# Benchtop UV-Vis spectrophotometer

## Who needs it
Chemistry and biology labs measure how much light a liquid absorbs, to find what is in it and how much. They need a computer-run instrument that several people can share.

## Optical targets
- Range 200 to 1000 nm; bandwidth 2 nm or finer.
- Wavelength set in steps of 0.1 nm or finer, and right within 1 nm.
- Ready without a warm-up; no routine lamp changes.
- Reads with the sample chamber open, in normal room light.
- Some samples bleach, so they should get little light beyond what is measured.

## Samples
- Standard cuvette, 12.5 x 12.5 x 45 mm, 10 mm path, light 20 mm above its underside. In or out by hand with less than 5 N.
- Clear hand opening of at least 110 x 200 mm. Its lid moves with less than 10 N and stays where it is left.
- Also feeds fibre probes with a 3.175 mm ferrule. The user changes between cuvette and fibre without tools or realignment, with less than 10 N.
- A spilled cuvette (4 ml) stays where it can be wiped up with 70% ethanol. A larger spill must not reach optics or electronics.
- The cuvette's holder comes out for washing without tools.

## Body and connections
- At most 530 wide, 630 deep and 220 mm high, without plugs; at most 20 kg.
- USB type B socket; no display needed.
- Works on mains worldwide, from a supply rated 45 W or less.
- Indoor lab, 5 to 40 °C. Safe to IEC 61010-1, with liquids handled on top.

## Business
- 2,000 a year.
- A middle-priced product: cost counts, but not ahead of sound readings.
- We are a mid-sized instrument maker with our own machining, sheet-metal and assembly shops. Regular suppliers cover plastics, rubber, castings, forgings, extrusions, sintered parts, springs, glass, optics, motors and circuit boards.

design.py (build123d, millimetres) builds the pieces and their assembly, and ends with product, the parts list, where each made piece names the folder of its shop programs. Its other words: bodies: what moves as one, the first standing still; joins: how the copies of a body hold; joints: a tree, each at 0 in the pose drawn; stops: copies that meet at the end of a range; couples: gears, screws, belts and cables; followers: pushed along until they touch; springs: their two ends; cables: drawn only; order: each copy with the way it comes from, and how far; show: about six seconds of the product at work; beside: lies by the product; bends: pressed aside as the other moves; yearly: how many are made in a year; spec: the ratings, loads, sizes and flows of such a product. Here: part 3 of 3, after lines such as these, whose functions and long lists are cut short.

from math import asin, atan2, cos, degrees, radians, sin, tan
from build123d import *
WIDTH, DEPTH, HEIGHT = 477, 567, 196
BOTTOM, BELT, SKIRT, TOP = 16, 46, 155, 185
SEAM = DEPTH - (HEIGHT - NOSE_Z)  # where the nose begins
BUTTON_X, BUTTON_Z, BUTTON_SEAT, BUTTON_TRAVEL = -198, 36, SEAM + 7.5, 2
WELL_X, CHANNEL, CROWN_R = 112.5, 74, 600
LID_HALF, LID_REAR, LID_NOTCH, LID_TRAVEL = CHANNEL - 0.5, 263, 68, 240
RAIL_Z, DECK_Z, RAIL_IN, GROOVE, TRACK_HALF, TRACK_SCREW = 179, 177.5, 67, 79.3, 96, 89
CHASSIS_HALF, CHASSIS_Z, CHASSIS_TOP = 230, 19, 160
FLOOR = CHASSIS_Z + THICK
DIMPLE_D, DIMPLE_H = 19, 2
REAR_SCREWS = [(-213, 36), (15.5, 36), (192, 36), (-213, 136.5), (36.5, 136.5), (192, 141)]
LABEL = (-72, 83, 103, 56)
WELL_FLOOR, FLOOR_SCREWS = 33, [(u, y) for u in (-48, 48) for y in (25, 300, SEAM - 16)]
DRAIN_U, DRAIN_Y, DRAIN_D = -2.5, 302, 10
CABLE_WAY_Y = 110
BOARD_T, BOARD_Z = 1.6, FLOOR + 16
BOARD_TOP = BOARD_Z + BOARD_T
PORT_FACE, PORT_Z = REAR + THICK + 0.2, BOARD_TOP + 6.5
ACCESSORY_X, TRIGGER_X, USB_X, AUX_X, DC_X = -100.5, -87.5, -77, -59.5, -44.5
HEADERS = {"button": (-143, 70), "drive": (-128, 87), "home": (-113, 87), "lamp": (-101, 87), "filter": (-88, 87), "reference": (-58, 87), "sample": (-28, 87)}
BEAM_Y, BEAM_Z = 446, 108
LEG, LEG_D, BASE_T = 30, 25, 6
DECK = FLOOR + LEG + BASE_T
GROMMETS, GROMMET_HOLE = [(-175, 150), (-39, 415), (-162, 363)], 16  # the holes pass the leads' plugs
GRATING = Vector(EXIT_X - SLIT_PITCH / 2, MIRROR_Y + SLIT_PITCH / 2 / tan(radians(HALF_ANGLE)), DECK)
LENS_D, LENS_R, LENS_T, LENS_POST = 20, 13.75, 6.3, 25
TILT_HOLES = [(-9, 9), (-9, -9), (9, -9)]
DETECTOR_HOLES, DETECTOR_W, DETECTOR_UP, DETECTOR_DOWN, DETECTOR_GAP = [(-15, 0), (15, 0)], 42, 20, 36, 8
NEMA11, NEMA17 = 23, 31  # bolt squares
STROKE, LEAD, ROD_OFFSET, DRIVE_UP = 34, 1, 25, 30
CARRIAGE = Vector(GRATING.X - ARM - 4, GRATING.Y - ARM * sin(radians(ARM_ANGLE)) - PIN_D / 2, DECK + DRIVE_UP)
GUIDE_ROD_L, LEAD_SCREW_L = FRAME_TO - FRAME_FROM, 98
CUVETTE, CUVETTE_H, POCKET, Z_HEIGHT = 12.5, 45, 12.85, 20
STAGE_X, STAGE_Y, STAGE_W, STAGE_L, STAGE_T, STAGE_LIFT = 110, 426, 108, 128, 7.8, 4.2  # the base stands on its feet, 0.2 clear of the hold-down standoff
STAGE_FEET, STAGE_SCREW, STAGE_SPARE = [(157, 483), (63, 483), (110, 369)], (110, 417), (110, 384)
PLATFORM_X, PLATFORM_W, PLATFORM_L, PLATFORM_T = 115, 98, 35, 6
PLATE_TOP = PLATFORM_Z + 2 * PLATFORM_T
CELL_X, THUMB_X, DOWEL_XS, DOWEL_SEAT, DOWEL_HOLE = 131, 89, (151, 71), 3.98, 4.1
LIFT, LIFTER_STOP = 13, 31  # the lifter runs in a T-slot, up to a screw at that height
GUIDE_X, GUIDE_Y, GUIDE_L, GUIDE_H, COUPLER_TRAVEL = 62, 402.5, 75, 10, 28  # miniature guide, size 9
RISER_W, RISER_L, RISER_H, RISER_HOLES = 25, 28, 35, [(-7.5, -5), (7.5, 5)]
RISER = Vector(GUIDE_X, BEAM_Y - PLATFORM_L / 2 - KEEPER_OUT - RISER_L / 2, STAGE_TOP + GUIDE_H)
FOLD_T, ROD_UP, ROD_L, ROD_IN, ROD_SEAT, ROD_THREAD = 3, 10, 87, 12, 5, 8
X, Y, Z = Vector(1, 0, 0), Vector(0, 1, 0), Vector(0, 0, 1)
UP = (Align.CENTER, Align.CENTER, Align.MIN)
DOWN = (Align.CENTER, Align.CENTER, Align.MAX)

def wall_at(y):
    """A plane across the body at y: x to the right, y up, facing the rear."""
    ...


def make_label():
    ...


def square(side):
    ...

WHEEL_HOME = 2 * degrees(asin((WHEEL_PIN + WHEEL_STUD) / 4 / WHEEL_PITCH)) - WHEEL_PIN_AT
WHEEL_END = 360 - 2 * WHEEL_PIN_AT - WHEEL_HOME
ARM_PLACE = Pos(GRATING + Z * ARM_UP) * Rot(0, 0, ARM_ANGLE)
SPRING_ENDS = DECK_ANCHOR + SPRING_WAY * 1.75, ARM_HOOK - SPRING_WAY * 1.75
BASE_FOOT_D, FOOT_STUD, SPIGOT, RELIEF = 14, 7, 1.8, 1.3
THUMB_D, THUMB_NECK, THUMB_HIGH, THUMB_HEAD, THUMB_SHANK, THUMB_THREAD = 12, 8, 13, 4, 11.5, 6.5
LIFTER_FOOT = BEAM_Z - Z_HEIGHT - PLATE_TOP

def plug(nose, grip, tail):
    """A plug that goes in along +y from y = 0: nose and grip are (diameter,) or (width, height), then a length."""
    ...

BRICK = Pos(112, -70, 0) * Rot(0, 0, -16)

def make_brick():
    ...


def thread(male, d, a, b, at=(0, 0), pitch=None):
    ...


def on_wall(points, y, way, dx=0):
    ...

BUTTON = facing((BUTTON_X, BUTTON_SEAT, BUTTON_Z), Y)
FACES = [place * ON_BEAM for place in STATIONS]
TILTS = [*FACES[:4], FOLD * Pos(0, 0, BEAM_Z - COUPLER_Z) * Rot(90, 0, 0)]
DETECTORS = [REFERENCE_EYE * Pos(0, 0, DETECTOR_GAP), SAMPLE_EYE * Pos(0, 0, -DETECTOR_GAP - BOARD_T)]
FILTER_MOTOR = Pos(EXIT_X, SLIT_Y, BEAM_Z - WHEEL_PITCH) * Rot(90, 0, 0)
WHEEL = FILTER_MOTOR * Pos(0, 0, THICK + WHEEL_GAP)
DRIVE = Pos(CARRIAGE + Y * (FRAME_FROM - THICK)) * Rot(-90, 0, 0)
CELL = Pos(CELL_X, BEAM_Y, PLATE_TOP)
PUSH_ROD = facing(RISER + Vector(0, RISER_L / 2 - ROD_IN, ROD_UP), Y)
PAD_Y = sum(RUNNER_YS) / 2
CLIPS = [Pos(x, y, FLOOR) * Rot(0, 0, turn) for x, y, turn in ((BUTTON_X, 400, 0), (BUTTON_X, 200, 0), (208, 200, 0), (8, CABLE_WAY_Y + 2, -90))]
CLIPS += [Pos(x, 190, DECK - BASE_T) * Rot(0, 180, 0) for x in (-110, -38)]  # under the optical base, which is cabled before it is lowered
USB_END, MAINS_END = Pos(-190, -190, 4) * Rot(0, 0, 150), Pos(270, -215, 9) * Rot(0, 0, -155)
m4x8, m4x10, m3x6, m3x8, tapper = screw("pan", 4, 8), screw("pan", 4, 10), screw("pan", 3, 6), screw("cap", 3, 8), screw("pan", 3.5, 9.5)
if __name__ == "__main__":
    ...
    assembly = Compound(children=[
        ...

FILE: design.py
        *[p * m4x8 for p in on_wall(REAR_SCREWS, DIMPLE_H, -Y)],  # Rear screw
        wall_at(0).location * Pos(*LABEL[:2]) * make_label(),  # Rating label-1
        Pos(AUX_X, PORT_FACE, PORT_Z) * Rot(90, 0, 0) * (Box(12, 12, 3, align=UP) + Box(10.2, 7.4, 6, align=DOWN)),  # Dust cap-1
        Pos(USB_X, PORT_FACE, PORT_Z) * plug((8.3, 7.6, 8.8), (11.5, 11, 26), 12),  # USB plug-1
        Pos(DC_X, PORT_FACE, PORT_Z) * plug((5.5, 8.8), (9.5, 22), 12),  # DC plug-1
        BRICK * make_brick(),  # Power brick-1
        BRICK * Pos(56, 0, 15) * Rot(0, 0, 90) * plug((24.04, 16, 12), (26, 19, 24), 20),  # Mains connector-1
        USB_END * plug((12, 4.5, 12), (16, 8, 22), 10),  # Computer plug-1
        MAINS_END * plug((20, 2, 17), (30, 18, 24), 14),  # Mains plug-1
    ])

WHITE, GREY, BLACK = "#f3f3f6 plastic", "#565c64 plastic", "black plastic"
GREY_PAINT, BLACK_PAINT, ANODISED, STAINLESS = "#3f454c paint", "black paint", "black anodised aluminium", "stainless steel"
STEEL, STRONG, ALLOY, PROFILE, INOX = "steel DC01", "structural steel S355", "aluminium 6061-T6", "aluminium 6063-T6", "stainless steel 304"
MADE = {
    "Chassis": (STEEL, BLACK_PAINT), "Rear panel": (STEEL, GREY_PAINT), "Side panel": (STEEL, GREY_PAINT), "Inner wall": (STEEL, BLACK_PAINT), "Outer wall": (STEEL, BLACK_PAINT),
    "Well floor": (STEEL, BLACK_PAINT), "Slot cover": (STEEL, BLACK_PAINT), "Door plate": (STEEL, BLACK_PAINT), "Board tray": (STEEL, "zinc steel"), "Slit wall": (STEEL, BLACK_PAINT),
    "Light baffle": (STEEL, BLACK_PAINT), "Drive frame": (STRONG, "blackened steel"), "Coupler arm": (STEEL, BLACK_PAINT), "Stop angle": (STRONG, "zinc steel"), "Lens plate": (STEEL, BLACK_PAINT), "Lifter": (INOX, STAINLESS),
    "Door pull": (INOX, STAINLESS), "Cell spring": ("stainless spring steel 301", STAINLESS), "Tilt spring": ("spring steel", "steel"), "Arm spring": ("spring steel", "steel"),
    "Wide cover": ("ABS", WHITE), "Narrow cover": ("ABS", WHITE), "Bezel": ("ABS", WHITE), "Side trim": ("ABS", WHITE), "Lid": ("ABS", GREY), "Track": ("ABS", GREY), "Door": ("ABS", GREY),
    "Front strip": ("ABS", "#262b33 plastic"), "Optics cover": ("ABS", BLACK), "Foot": ("rubber EPDM", "dark grey rubber"), "Glide pad": ("foam", "black foam"), "Glide tape": ("PET", "black plastic"), "Optics gasket": ("foam", "black foam"),
    "Slit seal": ("foam", "black foam"), "Baffle liner": ("foam", "black foam"), "Floor seal": ("foam", "black foam"), "Detector shroud": ("foam", "black foam"),
    "Rating label": ("PET", "white plastic"), "Main board": ("FR4", "green"), "Detector board": ("FR4", "green"), "Window": ("quartz glass", "clear"),
    "Optical base": ("aluminium A356", BLACK_PAINT), "Optic bracket": (PROFILE, ANODISED), "Grating holder": (PROFILE, ANODISED), "Cell holder": (PROFILE, ANODISED), "Riser": (ALLOY, ANODISED),
    "Fibre block": (PROFILE, "#4a3f48 anodised aluminium"), "Mirror plate": (ALLOY, ANODISED), "Sine arm": (ALLOY, ANODISED), "Filter wheel": (ALLOY, ANODISED), "Holder base": (ALLOY, "#4a3f48 anodised aluminium"),
    "Platform": (ALLOY, ANODISED), "Cell plate": (ALLOY, ANODISED), "Bearing spacer": (ALLOY, "aluminium"), "Leg": (ALLOY, "aluminium"), "Carriage": ("brass C360", "brass"), "Grating shaft": ("stainless steel 303", STAINLESS),
    "Base foot": ("stainless steel 303", STAINLESS), "Thumbscrew": ("stainless steel 303", STAINLESS), "Push rod": (INOX, STAINLESS),
}
STANDARD = {
    "CLINCH M4": ["Floor nut", "Rear nut", "Front nut", "Slot nut", "Tray nut", "Side nut"], "CLINCH M3": ["Fibre block nut"], "STANDOFF M4x12": ["Well standoff"], "STANDOFF M3x16": ["Board standoff"], "STANDOFF M3x8": ["Detector standoff"],
    "STANDOFF M4x6": ["Hold-down standoff"], "STUD M3x6": ["Wheel stop"], "MAGNET 4x3": ["Park magnet"], "ISO2338 2x6": ["Wheel pin"], "MAGNET 6x3": ["Riser magnet"], "ISO7045 M2x5": ["Lifter screw"],
    "ISO7045 M4x8": ["Slot screw", "Tray screw", "Well screw", "Retainer screw", "Base screw", "Baffle screw", "Rear screw"], "ISO7045 M4x10": ["Foot screw", "Floor screw", "Bracket screw", "Optics cover screw", "Side screw"],
    "ISO7045 M3x6": ["Board screw", "Detector screw"], "ISO7045 M4x6": ["Wall screw"], "ISO7045 M2.5x5": ["Filter motor screw"], "ISO7045 M2x4": ["Spring screw"],
    "TAPPING 3.5x9.5": ["Bezel screw", "Door screw", "Cover screw"], "TAPPING 3.5x12": ["Track screw"], "ISO4762 M4x12": ["Leg screw"], "ISO4762 M3x6": ["Angle screw", "Drive screw"],
    "ISO4762 M3x8": ["Home screw", "Rail screw"], "ISO4762 M3x10": ["Holder screw", "Lamp screw", "Fibre block screw"], "ISO4762 M3x16": ["Tilt screw"], "ISO4762 M3x40": ["Riser screw"],
    "ISO10642 M4x12": ["Platform screw"], "ISO10642 M3x12": ["Cell screw"], "ISO4026 M4x6": ["Arm set screw"], "ISO4026 M3x5": ["Wheel set screw", "Jack screw"], "ISO2338 5x18": ["Sine pin"], "ISO2338 4x10": ["Locating pin"],
    "ISO7089 M4": ["Retainer washer"], "ISO7089 M3": ["Riser washer"], "ISO7089 M6": ["Shaft washer"], "ISO7040 M6": ["Shaft nut"], "ISO4035 M3": ["Stop nut"], "BEARING 608": ["Bearing outer ring", "Bearing inner ring"],
}


def unit(name, finish, material, grams, *threads):
    return {"bought": name, "finish": finish, "material": material, "grams": grams, **({"threads": list(threads)} if threads else {})}


SWITCH, DRIVE_MOTOR, WHEEL_MOTOR, GUIDE = "latching push switch 16 mm 24 V 5 A with ring LED", "stepper motor NEMA 17 12 V 4 W, chopped to 0.8 A, with lead screw M6", "stepper motor NEMA 11 12 V 2 W, chopped to 0.5 A", "miniature linear guide size 9 x 75"
UNITS = {
    "Power switch": unit(SWITCH, STAINLESS, INOX, 14, thread(True, 16, 0, -14, pitch=1)), "Power button": unit(SWITCH, BLACK, "PC", 2),
    "Switch nut": unit("panel nut M16 x 1", STAINLESS, INOX, 3, thread(False, 16, 3, 0, pitch=1)), "Slot washer": unit("nylon washer 4.3 x 12", "#c8ccd0 plastic", "PA6", 0.1),
    "Accessory socket": unit("mini-DIN 8 board socket", BLACK, "PBT-GF30", 5), "Trigger socket": unit("2.5 mm board jack", BLACK, "PBT-GF30", 1), "USB socket": unit("USB type B board socket", "steel", "brass C260", 4),
    "Auxiliary socket": unit("modular board jack 6P4C", BLACK, "PBT-GF30", 3), "DC socket": unit("barrel jack 5.5 x 2.1 12 V 5 A", BLACK, "PBT-GF30", 2), "Dust cap": unit("dust cap for a modular jack", "grey rubber", "silicone", 1),
    "Post": unit("hex standoff M4 x 30 male-female", STAINLESS, INOX, 9, thread(True, 4, 0, -6), thread(False, 4, LEG, LEG - 10)),
    "Lens post": unit("hex standoff M3 x 25 male-female", ANODISED, "aluminium", 2, thread(True, 3, 0, -6), thread(False, 3, LENS_POST, LENS_POST - 8)),
    "Drain": unit("flanged drain sleeve 10 x 20", "#d8d8c8 plastic", "PVC", 2), "Screw cap": unit("cover cap 15 for an M4 pan head", GREY, "HDPE", 0.3),
    "Wave spring": unit("wave spring for a 608 bearing, 17 x 21.8, free 2.8, 35 N at 1.5", "steel", "spring steel", 0.4),
    "Stop magnet": unit("pot magnet 8 x 4.5, 6 N, with stud M3 x 8", "zinc steel", "steel", 2, thread(True, 3, 0, -8)),
    "Grommet": unit("slit membrane grommet 16 x 6", "black rubber", "rubber", 2), "Cable clip": unit("adhesive cable clip 5 mm", "white plastic", "PA6", 0.5),
    "Foot bush": unit("flanged spacer 4.2 x 6 x 4", STAINLESS, INOX, 1), "Ferrule": unit("fibre ferrule 1/8 inch x 52", STAINLESS, INOX, 3),
    "Arm anchor": unit("spring post M3 x 10", STAINLESS, INOX, 2, thread(True, 3, 0, -5)), "Base anchor": unit("spring post M3 x 26", STAINLESS, INOX, 5, thread(True, 3, 0, -5)),
    "Grating": unit("holographic grating 1200 lines/mm 30 x 28", "chrome", "glass", 13), "Concave mirror": unit("concave mirror 40 mm f 170", "chrome", "glass", 19),
    "Source mirror": unit("toroidal mirror 16 mm R 98 x 91", "chrome", "glass", 3), "Sample mirror": unit("toroidal mirror 40 mm R 187 x 93.5", "chrome", "glass", 21),
    "Slit": unit("mounted air slit 0.3 x 3, blackened, 12.7 mm", ANODISED, "aluminium", 0.7), "Reference lens": unit("plano-convex lens 20 mm f 30, fused silica", "clear", "quartz glass", 3),
    "Fold mirror": unit("convex mirror 19 mm f -500", "chrome", "glass", 2), "Filter": unit("order-sorting filter glass 12.5 mm", "#c8641e plastic", "glass", 0.6),
    "Beam splitter": unit("polka-dot beam splitter 50:50 on fused silica 25 x 25", "clear", "quartz glass", 1.4),
    "Home switch": unit("slotted optical switch 5 V", BLACK, "PC", 2), "Guide rod": unit("ground shaft 6 g6 x 108 tapped M3", "chrome", "hardened shaft steel", 24, thread(False, 3, 0, 8), thread(False, 3, GUIDE_ROD_L, GUIDE_ROD_L - 8)),
    "Drive motor": unit(DRIVE_MOTOR, BLACK_PAINT, "steel", 220, *[thread(False, 3, 0, -5, p) for p in square(NEMA17)]), "Lead screw": unit(DRIVE_MOTOR, STAINLESS, INOX, 24, thread(True, 6, LEAD_SCREW_L, 2)),
    "Filter motor": unit(WHEEL_MOTOR, BLACK_PAINT, "steel", 105, *[thread(False, 2.5, 0, -5, p) for p in square(NEMA11)]), "Filter shaft": unit(WHEEL_MOTOR, STAINLESS, INOX, 4),
    "Flash lamp": unit("xenon flash lamp module 12 V 2 W", "aluminium", "aluminium", 110, *[thread(False, 3, 0, -7, p) for p in TILT_HOLES[::2]]),
    "Hold-down screw": unit("knurled thumb screw M4 x 12", STAINLESS, INOX, 11, thread(True, 4, 0, -12)), "Adjuster": unit("thumb screw M3 x 13 with nylon knob", "#eeeadc plastic", INOX, 1, thread(True, 3, 0, -13)),
    "Fibre screw": unit("thumb screw M3 x 8", BLACK, INOX, 1, thread(True, 3, 0, -8)), "Ball knob": unit("ball knob DIN 319 16 M4", BLACK, "bakelite", 3, thread(False, 4, 0, 8)),
    "Guide rail": unit(GUIDE, STAINLESS, "stainless steel 420", 28), "Guide block": unit(GUIDE, STAINLESS, "stainless steel 420", 16, *[thread(False, 3, GUIDE_H, GUIDE_H - 3, p) for p in RISER_HOLES]),
    "Cuvette": {**unit("quartz cuvette 12.5 x 12.5 x 45", "clear", "quartz glass", 6), "prop": True},
    "USB plug": unit("USB type B plug", BLACK, "PVC", 8), "Computer plug": unit("USB type A plug", BLACK, "PVC", 7), "DC plug": unit("barrel plug 5.5 x 2.1", BLACK, "PVC", 6),
    "Power brick": unit("desktop power supply 12 V 3.2 A", BLACK, "PC V0", 220), "Mains connector": unit("IEC 60320 C13 connector", BLACK, "PVC", 30), "Mains plug": unit("mains plug", BLACK, "PVC", 35),
}
PIECES = {name: {"folder": name.lower().replace(" ", "_"), "material": material, "finish": finish} for name, (material, finish) in MADE.items()}
PIECES |= {name: {"bought": size} for size, names in STANDARD.items() for name in names} | UNITS
PIECES["Cell spring"]["flexible"] = True
PIECES["Thumbscrew"]["threads"] = [thread(True, 4, -THUMB_SHANK, THUMB_THREAD - THUMB_SHANK)]
PIECES["Platform"]["threads"] = [thread(False, 4, PLATFORM_T, 0, (THUMB_X, BEAM_Y))]
PIECES["Base foot"]["threads"] = [thread(True, 4, STAGE_LIFT + FOOT_STUD, STAGE_LIFT + RELIEF)]
PIECES["Holder base"]["threads"] = [thread(False, 4, 0, STAGE_T, p) for p in STAGE_FEET]
PIECES["Push rod"]["threads"] = [thread(True, 4, 0, ROD_THREAD), thread(True, 4, ROD_L, ROD_L - ROD_THREAD)]
PIECES["Riser"]["threads"] = [{**thread(False, 4, 0, 0), "from": [0, RISER_L / 2 - ROD_SEAT, ROD_UP], "to": [0, RISER_L / 2 - ROD_IN - 2, ROD_UP]}]

def n(name, last=1, first=1):
    """Names of copies first to last."""
    return [f"{name}-{k}" for k in range(first, last + 1)]


def put(copies, way=Z, travel=25, **more):
    return {"put": copies, "from": list(way), "travel": travel, **more}


def group(name, way, travel, first, *steps):
    """Steps that are done aside, and the step that brings their group in."""
    return [{"group": name, "steps": [{"put": first}, *steps]}, put(["@" + name], way, travel)]


def view(place):
    return Plane(place).z_dir


def tilt_mount(k, mirror, screws):
    way = view(TILTS[k - 1])
    return [put(n("Tilt spring", 3 * k, 3 * k - 2), way), put(n("Mirror plate", k, k), way), put(screws, -way), put([mirror], way)]


def optic(k, *steps):
    return [*group(f"optic {k}", Z, 90, n("Optic bracket", k, k), *steps), put(n("Bracket screw", 2 * k, 2 * k - 1), Z, 70)]


MIRRORS = n("Concave mirror", 2) + n("Source mirror") + n("Sample mirror")
SOCKETS = [f"{name} socket-1" for name in ("Accessory", "Trigger", "USB", "Auxiliary", "DC")]
ARM_Y = Plane(ARM_PLACE).y_dir
OPTICS_STEPS = [
    put(n("Grommet", 3)), put(n("Cable clip", 6, 5), -Z), put(n("Wave spring"), Z, 40),
    *group("spindle", Z, 45, n("Grating shaft"), put(["Bearing outer ring-2", "Bearing inner ring-2"], -Z, 40), put(n("Bearing spacer"), -Z, 30), put(["Bearing outer ring-1", "Bearing inner ring-1"], -Z), put(n("Shaft washer"), -Z), put(n("Shaft nut"), -Z)),
    put(n("Retainer washer", 2)), put(n("Retainer screw", 2)),
    *group("arm", Z, 40, n("Sine arm"), put(n("Sine pin")), put(n("Arm anchor"))), put(n("Arm set screw"), ARM_Y, 10),
    *group("drive", -X, 90, n("Drive frame"), *group("carriage", Z, 60, n("Carriage"), put(n("Guide rod"), Y, 90)), put(n("Drive screw"), -Y), put(["Drive motor-1", "Lead screw-1"], -Y, 110), put(n("Drive screw", 6, 2), Y, 8)),  # the lead screw is wound through the carriage as it goes in
    put(n("Base screw", 2), Z, 70), put(n("Base anchor")), put(n("Arm spring")), put(n("Home switch"), X), put(n("Home screw", 2)), *group("grating holder", Z, 25, n("Grating holder"), put(n("Jack screw", 3))), put(n("Holder screw", 2), Z, 60), put(n("Grating"), -ARM_Y, 10),
    *optic(6, put(n("Beam splitter"), view(FACES[5]))),
    *group("slits", Z, 100, n("Slit wall"), put(n("Wheel stop"), Y), put(n("Slit", 2), Y), put(n("Slit seal"), -Y), put(["Filter motor-1", "Filter shaft-1"], Y), put(n("Filter motor screw", 4), -Y),
           *group("wheel", -Y, 25, n("Filter wheel"), put(n("Wheel pin"), Y), put(n("Filter", 4), -Y)), put(n("Wheel set screw"), Z, 10)),
    put(n("Base screw", 5, 3), Z, 90),
    *[step for k in (1, 2, 3, 4) for step in optic(k, *tilt_mount(k, MIRRORS[k - 1], n("Tilt screw", 3 * k, 3 * k - 2)))],
    *optic(5, put(n("Flash lamp"), -view(FACES[4])), put(n("Lamp screw", 2), view(FACES[4]))),
    *group("baffle", Z, 100, n("Light baffle"), put(n("Detector standoff", 4, 3), -X), put(n("Baffle liner"), -X), put(n("Detector board"), X), put(n("Lens post", 2), X), put(n("Lens plate"), X), put(n("Detector screw", 4, 3), X), put(n("Reference lens"), X)), put(n("Baffle screw", 2), Z, 90),
]
HOLDER_STEPS = [
    put(n("Base foot", 3), -Z), put(["Guide rail-1", "Guide block-1"]), put(n("Rail screw", 2)), put(n("Stop angle", 2, 2)), put(n("Angle screw", 2, 2)), *group("stop", Y, 12, n("Stop magnet"), put(n("Stop nut"), -Y)), put(n("Stop nut", 2, 2), -Y),
    *group("coupler", Z, 60, n("Riser"), put(n("Riser magnet"), Y), put(n("Stop angle"), X), put(n("Angle screw"), X), put(n("Push rod"), Y), put(n("Ball knob"), Y)),
    put(n("Post", 3)), *group("platform", Z, 30, n("Platform"), put(n("Locating pin", 2)), put(n("Park magnet"), -Y)), put(n("Platform screw", 3)),
    *group("coupler head", Z, 40, n("Coupler arm"), put(n("Fibre block nut", 2), -Z), *tilt_mount(5, "Fold mirror-1", n("Adjuster", 3)), put(n("Fibre block")), put(n("Fibre block screw", 2)), put(n("Ferrule"), -Y, 55), put(n("Fibre screw"))), put(n("Riser washer", 2)), put(n("Riser screw", 2), Z, 50),
]
ORDER = [  # each cable is laid and plugged in with its unit, and the optics are aligned before their cover goes on
    {"put": n("Chassis")}, put(n("Floor nut", 4)), put(n("Floor nut", 10, 5), -Z), put(n("Rear nut", 6) + n("Front nut", 2), Y), put(n("Well standoff", 6), -Z), put(n("Foot", 4), -Z), put(n("Foot bush", 4), -Z), put(n("Foot screw", 4), -Z),
    *group("bezel", Y, 50, n("Bezel"), put(n("Front strip"), Y), put(["Power switch-1", "Power button-1"], Y, 30), put(n("Switch nut"), -Y, 30)), put(n("Bezel screw", 6), -Y),
    *group("controller", Y, 30, n("Board tray"), put(n("Tray nut", 2), Y), put(n("Board standoff", 5), -Z), *group("board", Z, 20, n("Main board"), put(SOCKETS)), put(n("Board screw", 5))), put(n("Tray screw", 2), -Y), put(n("Cable clip", 4)),
    *group("inner wall", Z, 160, n("Inner wall"), put(n("Window", 3, 3), -X)),
    *group("outer wall", Z, 160, n("Outer wall"), put(n("Detector standoff", 2), -X), put(n("Window"), X), put(n("Detector shroud"), X), put(n("Detector board", 2, 2), X), put(n("Detector screw", 2), X)), put(n("Wall screw", 6)), put(n("Wall screw", 8, 7), -Y),
    *group("well floor", Z, 160, n("Well floor"), put(n("Hold-down standoff"), -Z), put(n("Floor seal"), -Z), put(n("Drain"))), put(n("Well screw", 6)), put(n("Screw cap", 2)),
    *group("slot cover", Z, 100, n("Slot cover"), put(n("Slot nut", 2), Y)), put(n("Slot washer", 2), -Y), put(n("Slot screw", 2), -Y),
    put(n("Leg", 3)), put(n("Floor screw", 3), -Z), *group("optics", Z, 160, n("Optical base"), *OPTICS_STEPS), put(n("Leg screw", 3)),
    *group("optics cover", Z, 130, n("Optics cover"), put(n("Optics gasket"), -Z), put(n("Window", 2, 2), X)), put(n("Optics cover screw", 8), Z, 130),
    *group("holder", Z, 150, n("Holder base"), *HOLDER_STEPS), put(n("Hold-down screw")),
    *group("cell", Z, 100, n("Cell plate"), put(n("Cell holder")), put(n("Cell screw", 2), -Z), put(n("Cell spring")), put(n("Spring screw"), -Y), put(n("Lifter"), Z, 45), put(n("Lifter screw"), -X)), put(n("Thumbscrew")), put(n("Cuvette"), Z, 45),
    *group("door", Z, 170, n("Door"), put(n("Door pull"), Y), put(n("Door plate"), -Y), put(n("Door screw", 4), -Y)),
    *group("hood", Z, 180, n("Track"), *group("lid", Z, 25, n("Lid"), put(n("Glide pad", 2)), put(n("Glide tape", 2))), put(n("Wide cover"), Z, 40), put(n("Narrow cover"), Z, 40), put(n("Track screw", 6), -Z),
           *group("right side", -Z, 30, n("Side panel"), put(n("Side nut", 3))), *group("left side", -Z, 30, n("Side panel", 2, 2), put(n("Side nut", 6, 4))), put(n("Cover screw", 6), -Z)),
    put(n("Side trim", 2), -Z, 45), put(n("Side screw", 6), -Z), put(n("Rear panel"), -Y), put(n("Rear screw", 6), -Y), put(n("Rating label"), -Y),
    put(["Dust cap-1", "USB plug-1", "DC plug-1"], -Y, 15), put(["Power brick-1", "Computer plug-1", "Mains plug-1"], Z, 40), put(n("Mains connector"), Plane(BRICK).x_dir),
]


def joined(copies, to, how):
    return [[copy, to, how] for copy in copies]


JOINS = [  # set screws, motor screws, push rod and ball knob also take thread lock, which is not listed
    *joined(n("Floor nut", 10) + n("Rear nut", 6) + n("Front nut", 2) + n("Well standoff", 6), "Chassis-1", "press"), *joined(n("Slot nut", 2), "Slot cover-1", "press"), ["Hold-down standoff-1", "Well floor-1", "press"],
    *joined(n("Tray nut", 2) + n("Board standoff", 5), "Board tray-1", "press"), *joined(n("Detector standoff", 2), "Outer wall-1", "press"),
    *joined(n("Detector standoff", 4, 3), "Light baffle-1", "press"), *joined(n("Fibre block nut", 2), "Coupler arm-1", "press"),
    *joined(n("Side nut", 3), "Side panel-1", "press"), *joined(n("Side nut", 6, 4), "Side panel-2", "press"), *joined(n("Locating pin", 2), "Platform-1", "press"), ["Sine pin-1", "Sine arm-1", "press"], ["Bearing inner ring-2", "Grating shaft-1", "press"],
    ["Wheel pin-1", "Filter wheel-1", "press"], ["Wheel stop-1", "Slit wall-1", "press"], ["Screw cap-1", "Well screw-3", "press"], ["Screw cap-2", "Well screw-6", "press"],
    *joined(SOCKETS, "Main board-1", "solder"), *joined(n("Grommet", 3), "Optical base-1", "snap"),
    ["Dust cap-1", "Auxiliary socket-1", "press"], ["Mains connector-1", "Power brick-1", "press"],  # both are only plugged in, and pull out by hand
    ["Slit seal-1", "Slit wall-1", "glue"], ["Baffle liner-1", "Light baffle-1", "glue"], *joined(n("Cable clip", 4), "Chassis-1", "glue"), *joined(n("Cable clip", 6, 5), "Optical base-1", "glue"),
    *joined(["Floor seal-1", "Drain-1"], "Well floor-1", "glue"), ["Bearing outer ring-2", "Optical base-1", "glue"], ["Park magnet-1", "Platform-1", "glue"], ["Riser magnet-1", "Riser-1", "glue"], ["Reference lens-1", "Lens plate-1", "glue"], ["Detector shroud-1", "Outer wall-1", "glue"], ["Window-3", "Inner wall-1", "glue"],
    ["Front strip-1", "Bezel-1", "glue"], ["Door pull-1", "Door-1", "glue"], ["Rating label-1", "Rear panel-1", "glue"], *joined(n("Glide pad", 2), "Lid-1", "glue"), *[[f"Glide tape-{k}", f"Glide pad-{k}", "glue"] for k in (1, 2)],
    ["Window-1", "Outer wall-1", "glue"], ["Window-2", "Optics cover-1", "glue"], ["Optics gasket-1", "Optics cover-1", "glue"], ["Grating-1", "Grating holder-1", "glue"], ["Beam splitter-1", "Optic bracket-6", "glue"],
    *joined(n("Slit", 2), "Slit wall-1", "glue"), *joined(n("Filter", 4), "Filter wheel-1", "glue"), *[[glass, f"Mirror plate-{k}", "glue"] for k, glass in enumerate(MIRRORS + n("Fold mirror"), 1)],
    *[[head, f"Optic bracket-{k // 3 + 1}", "glue"] for k, head in enumerate(n("Tilt screw", 12))],  # locking lacquer, once the optics are aligned
]
BODIES = {
    "frame": n("Chassis"), "button": n("Power button"), "lid": n("Lid") + n("Glide pad", 2) + n("Glide tape", 2), "door": ["Door-1", "Door pull-1", "Door plate-1", *n("Door screw", 4)],
    "lead screw": n("Lead screw"), "carriage": n("Carriage"), "filters": ["Filter shaft-1", "Filter wheel-1", "Wheel pin-1", "Wheel set screw-1", *n("Filter", 4)],
    "grating": ["Grating shaft-1", *n("Bearing inner ring", 2), "Bearing spacer-1", "Shaft washer-1", "Shaft nut-1", "Sine arm-1", "Sine pin-1", "Arm set screw-1", "Arm anchor-1", "Grating holder-1", *n("Jack screw", 3), *n("Holder screw", 2), "Grating-1"],
    "thumbscrew": n("Thumbscrew"), "cell": ["Cell plate-1", "Cell holder-1", *n("Cell screw", 2), "Cell spring-1", "Spring screw-1", "Lifter screw-1"], "lifter": n("Lifter"), "cuvette": n("Cuvette"),
    "coupler": ["Guide block-1", "Riser-1", "Coupler arm-1", *n("Riser screw", 2), "Mirror plate-5", *n("Tilt spring", 15, 13), *n("Adjuster", 3), "Fold mirror-1", "Fibre block-1", *n("Fibre block screw", 2), "Fibre screw-1", "Stop angle-1", "Angle screw-1", "Push rod-1", "Ball knob-1",
                "Riser magnet-1", "Ferrule-1", *n("Fibre block nut", 2), *n("Riser washer", 2)],
    "usb": n("USB plug"), "dc": n("DC plug"),
}


def joint(name, kind, place, axis, span=None, on="frame", **more):
    return {"name": name, "type": kind, "on": on, "moves": name, "at": list(place), "axis": list(axis), **({"range": span} if span else {}), **more}


OPEN, TURNS = {"lid": LID_TRAVEL}, STROKE * 360 / LEAD
JOINTS = [
    joint("button", "slide", BUTTON.position, -Y, [0, BUTTON_TRAVEL]),  # it latches inside the switch at every other press
    joint("lid", "slide", (WELL_X, PAD_Y, RAIL_Z), -Y, [0, LID_TRAVEL], holds_by=["Glide pad-1", "Wide cover-1"]),  # it presses through its tape, and the second pad on the narrow cover likewise
    joint("door", "slide", (WELL_X, SEAM, 100), Z, [0, 165], loose=True, after=OPEN),
    joint("lead screw", "hinge", DRIVE.position, Y, [-TURNS, TURNS]),
    joint("carriage", "slide", CARRIAGE, -Y, [-STROKE, STROKE]),
    joint("grating", "hinge", GRATING, Z, [-23, 27]),  # the carriage's stops end it at -22 and 26
    joint("filters", "hinge", WHEEL.position, -Y, [WHEEL_HOME, WHEEL_END]),  # at switch-on the motor runs it back against its stop
    joint("thumbscrew", "screw", (THUMB_X, BEAM_Y, PLATE_TOP), Z, [0, 8 * 360], pitch=0.7, comes_out=True, after=OPEN),
    joint("cell", "slide", CELL.position, Z, [0, 130], loose=True, after={**OPEN, "thumbscrew": 8 * 360}),
    joint("lifter", "slide", CELL.position, Z, [0, LIFT], on="cell", after=OPEN, holds_by="hand"),
    joint("cuvette", "slide", CELL.position, Z, [0, 45], on="lifter", loose=True, after=OPEN),
    joint("coupler", "slide", RISER, -Y, [0, COUPLER_TRAVEL], after=OPEN, holds_by=["Park magnet-1", "Riser magnet-1"]),
    joint("usb", "slide", (USB_X, PORT_FACE, PORT_Z), -Y, [0, 15], loose=True),
    joint("dc", "slide", (DC_X, PORT_FACE, PORT_Z), -Y, [0, 15], loose=True),
]


def cable(d, *points, first="frame", finish="black rubber"):
    """A cable through points; at each it runs parallel to the line from the point before to the point after."""
    points = [Vector(p) for p in points]
    ways = [(points[min(k + 1, len(points) - 1)] - points[max(k - 1, 0)]).normalized() for k in range(len(points))]
    return {"d": d, "finish": finish, "through": [["frame" if k else first, list(p), list(w)] for k, (p, w) in enumerate(zip(points, ways))]}


def to_header(name):
    x, y = HEADERS[name]
    return [(x, y + 23, FLOOR + 4), (x, y + 12, FLOOR + 6), (x, y + 10, BOARD_TOP + 6), (x, y + 2, BOARD_TOP + 9), (x, y, BOARD_TOP)]


def through_base(k, dx):
    x, y = GROMMETS[k]
    return [(x + dx, y, DECK + 10), (x + dx, y, DECK - 10), (x + dx, y - 12, FLOOR + 5)]


def clipped(k, dx=0):
    return [(CLIPS[k] * Pos(dx, y, 4)).position for y in (12, 4, -4, -12)]


CABLES = [
    cable(2.4, (DRIVE * Pos(0, 0, -34)).position, (DRIVE * Pos(0, 0, -42)).position, *through_base(0, -1.5), (-166, 116, FLOOR + 4), *to_header("drive")),
    cable(2.4, GRATING + Vector(37, 0, 6), GRATING + Vector(44, -12, 4), (-45, 205, DECK + 2), (-100, 192, DECK + 2), (-140, 188, DECK + 2), (-166, 170, DECK + 4), *through_base(0, 1.5), (-163, 119, FLOOR + 4), *to_header("home")),
    cable(2.4, (FACES[4] * Pos(0, -21, -25)).position, *through_base(2, 0), (-135, 305, FLOOR + 4), (-125, 280, FLOOR + 4), *clipped(4), *to_header("lamp")),
    cable(2.4, (FILTER_MOTOR * Pos(-14, 0, -24)).position, (FILTER_MOTOR * Pos(-24, -4, -26)).position, (-44, 385, DECK + 14), *through_base(1, 1.5), (-36, 305, FLOOR + 4), (-36, 280, FLOOR + 4), *clipped(5, -1.2), (-37, 155, FLOOR + 6), (-42, 138, FLOOR + 4), *to_header("filter")),
    cable(2.4, (DETECTORS[0] * Pos(0, -DETECTOR_DOWN + 3, BOARD_T)).position, (DETECTORS[0] * Pos(0, -DETECTOR_DOWN - 5, 3)).position, (-56, 400, DECK + 14), *through_base(1, -1.5), (-40, 305, FLOOR + 4), (-40, 280, FLOOR + 4), *clipped(5, 1.2), (-40, 155, FLOOR + 6), (-44, 130, FLOOR + 4), *to_header("reference")),
    cable(3, (DETECTORS[1] * Pos(0, -DETECTOR_DOWN + 3, BOARD_T)).position, (DETECTORS[1] * Pos(0, -DETECTOR_DOWN - 12, 3)).position, (190, 400, FLOOR + 10), (207, 300, FLOOR + 6), *clipped(2), (207, 122, FLOOR + 4), (196, CABLE_WAY_Y, FLOOR + 4), (175, CABLE_WAY_Y, FLOOR + 4), (50, CABLE_WAY_Y, FLOOR + 4), *clipped(3), *to_header("sample")),
    cable(3.5, (BUTTON * Pos(0, 0, -24)).position, (BUTTON_X, 507, FLOOR + 7), (BUTTON_X, 495, FLOOR + 4), *clipped(0), *clipped(1), (BUTTON_X, 98, FLOOR + 4), (-165, 80, BOARD_TOP), (-149, 70, BOARD_TOP + 10), (*HEADERS["button"], BOARD_TOP)),
    cable(4.2, (USB_X, PORT_FACE - 38, PORT_Z), (USB_X - 6, -44, PORT_Z - 4), (-125, -88, 11), (-152, -128, 3), (USB_END * Pos(0, -42, 0)).position, (USB_END * Pos(0, -32, 0)).position, first="usb"),
    cable(3.8, (DC_X, PORT_FACE - 34, PORT_Z), (DC_X - 2, -42, 30), (-36, -80, 8), (-18, -125, 3), (-30, -130, 3), (-52, -75, 12), (-68, -48, 34), (-58, -44, 39), (-45, -70, 18), (-12, -112, 7), (-24, -122, 7), (-60, -70, 20), (-64, -46, 31), (-40, -36, 4), (-12, -32, 5), (6, -40, 25), (BRICK * Pos(-90, 0, 17)).position, (BRICK * Pos(-78, 0, 15)).position, first="dc"),
    cable(6, (BRICK * Pos(100, 0, 15)).position, (BRICK * Pos(112, -1, 14)).position, (240, -135, 5), (MAINS_END * Pos(0, -48, -2)).position, (MAINS_END * Pos(0, -38, 0)).position),
]
CELL_TOP = [CELL_X, BEAM_Y, PLATE_TOP + LIFTER_FOOT + CUVETTE_H - 3]
RECESS = [WELL_X - 32, 446, HEIGHT - 4]
ACTS = [
    {"act": "key press", "joint": "button", "from": 0, "to": BUTTON_TRAVEL, "grip": "Power button-1", "at": [BUTTON_X, BUTTON_SEAT + 1.5, BUTTON_Z], "hold": "Chassis-1", "by": ["bought latching switch"], "curve": [[0, 1.5], [1.4, 4], [1.6, 3], [2, 5]], "source": "usual for such a switch"},
    {"act": "slide the lid open", "joint": "lid", "from": 0, "to": LID_TRAVEL, "grip": "Lid-1", "at": RECESS, "hold": "Chassis-1", "by": [["Glide pad-1", "Wide cover-1"], ["Glide pad-2", "Narrow cover-1"]], "curve": [[0, 5], [3, 4.2], [LID_TRAVEL, 4.2]], "source": "worked"},
    {"act": "put the cuvette in", "joint": "cuvette", "from": 45, "to": 0, "grip": "Cuvette-1", "at": CELL_TOP, "hold": "Chassis-1", "by": [["Cell spring-1", "Cuvette-1"]], "curve": [[45, 0], [30, 0], [26, 2], [24, 1.7], [0, 1.7]], "source": "worked"},
    {"act": "raise the cuvette by the lifter", "joint": "lifter", "from": 0, "to": LIFT, "grip": "Lifter-1", "at": [CELL_X - 14, BEAM_Y, PLATE_TOP + CUVETTE_H + 4], "hold": "Chassis-1", "by": [["Cell spring-1", "Cuvette-1"]], "curve": [[0, 2.8], [1, 2.6], [LIFT, 3]], "source": "worked"},
    {"act": "pull the cuvette out", "joint": "cuvette", "from": 0, "to": 45, "grip": "Cuvette-1", "at": CELL_TOP, "hold": "Chassis-1", "by": [["Cell spring-1", "Cuvette-1"]], "curve": [[0, 2], [1, 1.8], [25, 1.8], [29, 0.1], [45, 0.1]], "source": "worked"},
    {"act": "push the fibre coupler in", "joint": "coupler", "from": 0, "to": COUPLER_TRAVEL, "grip": "Ball knob-1", "at": list((PUSH_ROD * Pos(0, 0, ROD_L + 8)).position), "hold": "Chassis-1", "by": ["Park magnet-1", "Riser magnet-1"], "curve": [[0, 6], [1, 2.2], [3, 0.7], [COUPLER_TRAVEL - 3, 0.3], [COUPLER_TRAVEL, 0]], "source": "worked"},
    {"act": "undo the thumbscrew", "joint": "thumbscrew", "from": 0, "to": 8 * 360, "grip": "Thumbscrew-1", "at": [THUMB_X, BEAM_Y, PLATE_TOP + THUMB_HIGH - 2], "hold": "Chassis-1", "by": [["Thumbscrew-1", "Cell plate-1"]], "curve": [[0, 250], [20, 10], [8 * 360, 5]], "source": "usual for a finger-tight screw"},
    {"act": "lift the cell holder off its pins", "joint": "cell", "from": 0, "to": 130, "grip": "Cell holder-1", "at": [CELL_X, BEAM_Y, PLATE_TOP + 22], "hold": "Chassis-1", "by": [["Cell plate-1", "Locating pin-1"]], "curve": [[0, 1.1], [4, 1], [130, 1]], "source": "worked"},
    {"act": "lift the door out", "joint": "door", "from": 0, "to": 165, "grip": "Door-1", "at": [WELL_X, SEAM + 12, TOP + 5], "hold": "Chassis-1", "by": [["Door plate-1", "Chassis-1"]], "curve": [[0, 3], [2, 2.8], [165, 2.8]], "source": "worked"},
    {"act": "slide the lid shut", "joint": "lid", "from": LID_TRAVEL, "to": 0, "grip": "Lid-1", "at": [RECESS[0], 503, RECESS[2]], "hold": "Chassis-1", "by": [["Glide pad-1", "Wide cover-1"], ["Glide pad-2", "Narrow cover-1"]], "curve": [[LID_TRAVEL, 5], [LID_TRAVEL - 3, 4.2], [0, 4.2]], "source": "worked"},
    {"act": "plug in the USB cable", "joint": "usb", "from": 15, "to": 0, "grip": "USB plug-1", "at": [USB_X, -12, PORT_Z], "hold": "Chassis-1", "by": ["contact springs of the bought socket"], "curve": [[15, 0], [9, 0], [6, 20], [0, 14]], "source": "usual for such a socket"},
    {"act": "plug in the supply", "joint": "dc", "from": 15, "to": 0, "grip": "DC plug-1", "at": [DC_X, -10, PORT_Z], "hold": "Chassis-1", "by": ["contact springs of the bought socket"], "curve": [[15, 0], [9, 0], [5, 12], [0, 10]], "source": "usual for such a socket"},
]

product = {
    "name": "Benchtop UV-Vis spectrophotometer",
    "yearly": 2000,
    "pieces": PIECES,
    "bodies": BODIES,
    "joins": JOINS,
    "joints": JOINTS,
    "stops": [
        {"joint": "lid", "at": 0, "between": ["Lid-1", "Track-1"]}, {"joint": "lid", "at": LID_TRAVEL, "between": ["Lid-1", "Track-1"]},
        {"joint": "carriage", "at": -STROKE, "between": ["Carriage-1", "Drive frame-1"]}, {"joint": "carriage", "at": STROKE, "between": ["Carriage-1", "Drive frame-1"]},
        {"joint": "coupler", "at": 0, "between": ["Riser magnet-1", "Platform-1"]}, {"joint": "coupler", "at": COUPLER_TRAVEL, "between": ["Stop angle-1", "Stop magnet-1"]},
        {"joint": "lifter", "at": 0, "between": ["Lifter-1", "Cell plate-1"]}, {"joint": "lifter", "at": LIFT, "between": ["Lifter-1", "Lifter screw-1"]},
        *[{"joint": "filters", "at": end, "between": ["Wheel pin-1", "Wheel stop-1"]} for end in (WHEEL_HOME, WHEEL_END)],
    ],
    "couples": [{"follows": "carriage", "drive": "lead screw", "ratio": LEAD / 360, "between": ["Carriage-1", "Lead screw-1"]}],
    "followers": [{"joint": "grating", "between": ["Sine pin-1", "Carriage-1"], "toward": 1}],
    "springs": [{"copy": "Arm spring-1", "from": ["frame", list(SPRING_ENDS[0])], "to": ["grating", list(SPRING_ENDS[1])]}],
    "bends": [["Cell spring-1", "Cuvette-1"]],
    "cables": CABLES,
    "beside": ["Power brick-1", "Computer plug-1", "Mains plug-1"],
    "order": ORDER,
    "show": [
        {"move": {"button": BUTTON_TRAVEL}, "seconds": 0.3}, {"move": {"button": 0}, "seconds": 0.2}, {"light": True, "seconds": 0.3}, {"move": {"lid": LID_TRAVEL}, "seconds": 1.2},
        {"move": {"cuvette": 45}, "seconds": 0.8}, {"move": {"cuvette": 0}, "seconds": 0.8}, {"move": {"lead screw": TURNS, "filters": 144}, "seconds": 1.5, "steady": True}, {"move": {"lid": 0}, "seconds": 1.2},
    ],
    "spec": {
        "size": [None, None, HEIGHT], "grams": 18000, "volts": 12, "watts": 38,  # the body is WIDTH x DEPTH without plugs and brick, and 38 W is the brick's rating
        "mates": [["Cell holder-1", "cuvette holder"], ["Cuvette-1", "cuvette"]], "wetted": ["Cuvette-1"], "meets": ["water", "ethanol"], "range_c": [5, 40],
        "work": [{"drive": "lead screw", "by": "motor", "out": "grating", "travel": 48, "newtons": 20, "rated": 160}],
        "flows": [{"of": "water", "bar": 0, "in": [WELL_X + DRAIN_U, DRAIN_Y, WELL_FLOOR - 1], "out": [WELL_X + DRAIN_U, DRAIN_Y, CHASSIS_Z - 4], "bore": 6}],
        "acts": ACTS,
    },
}
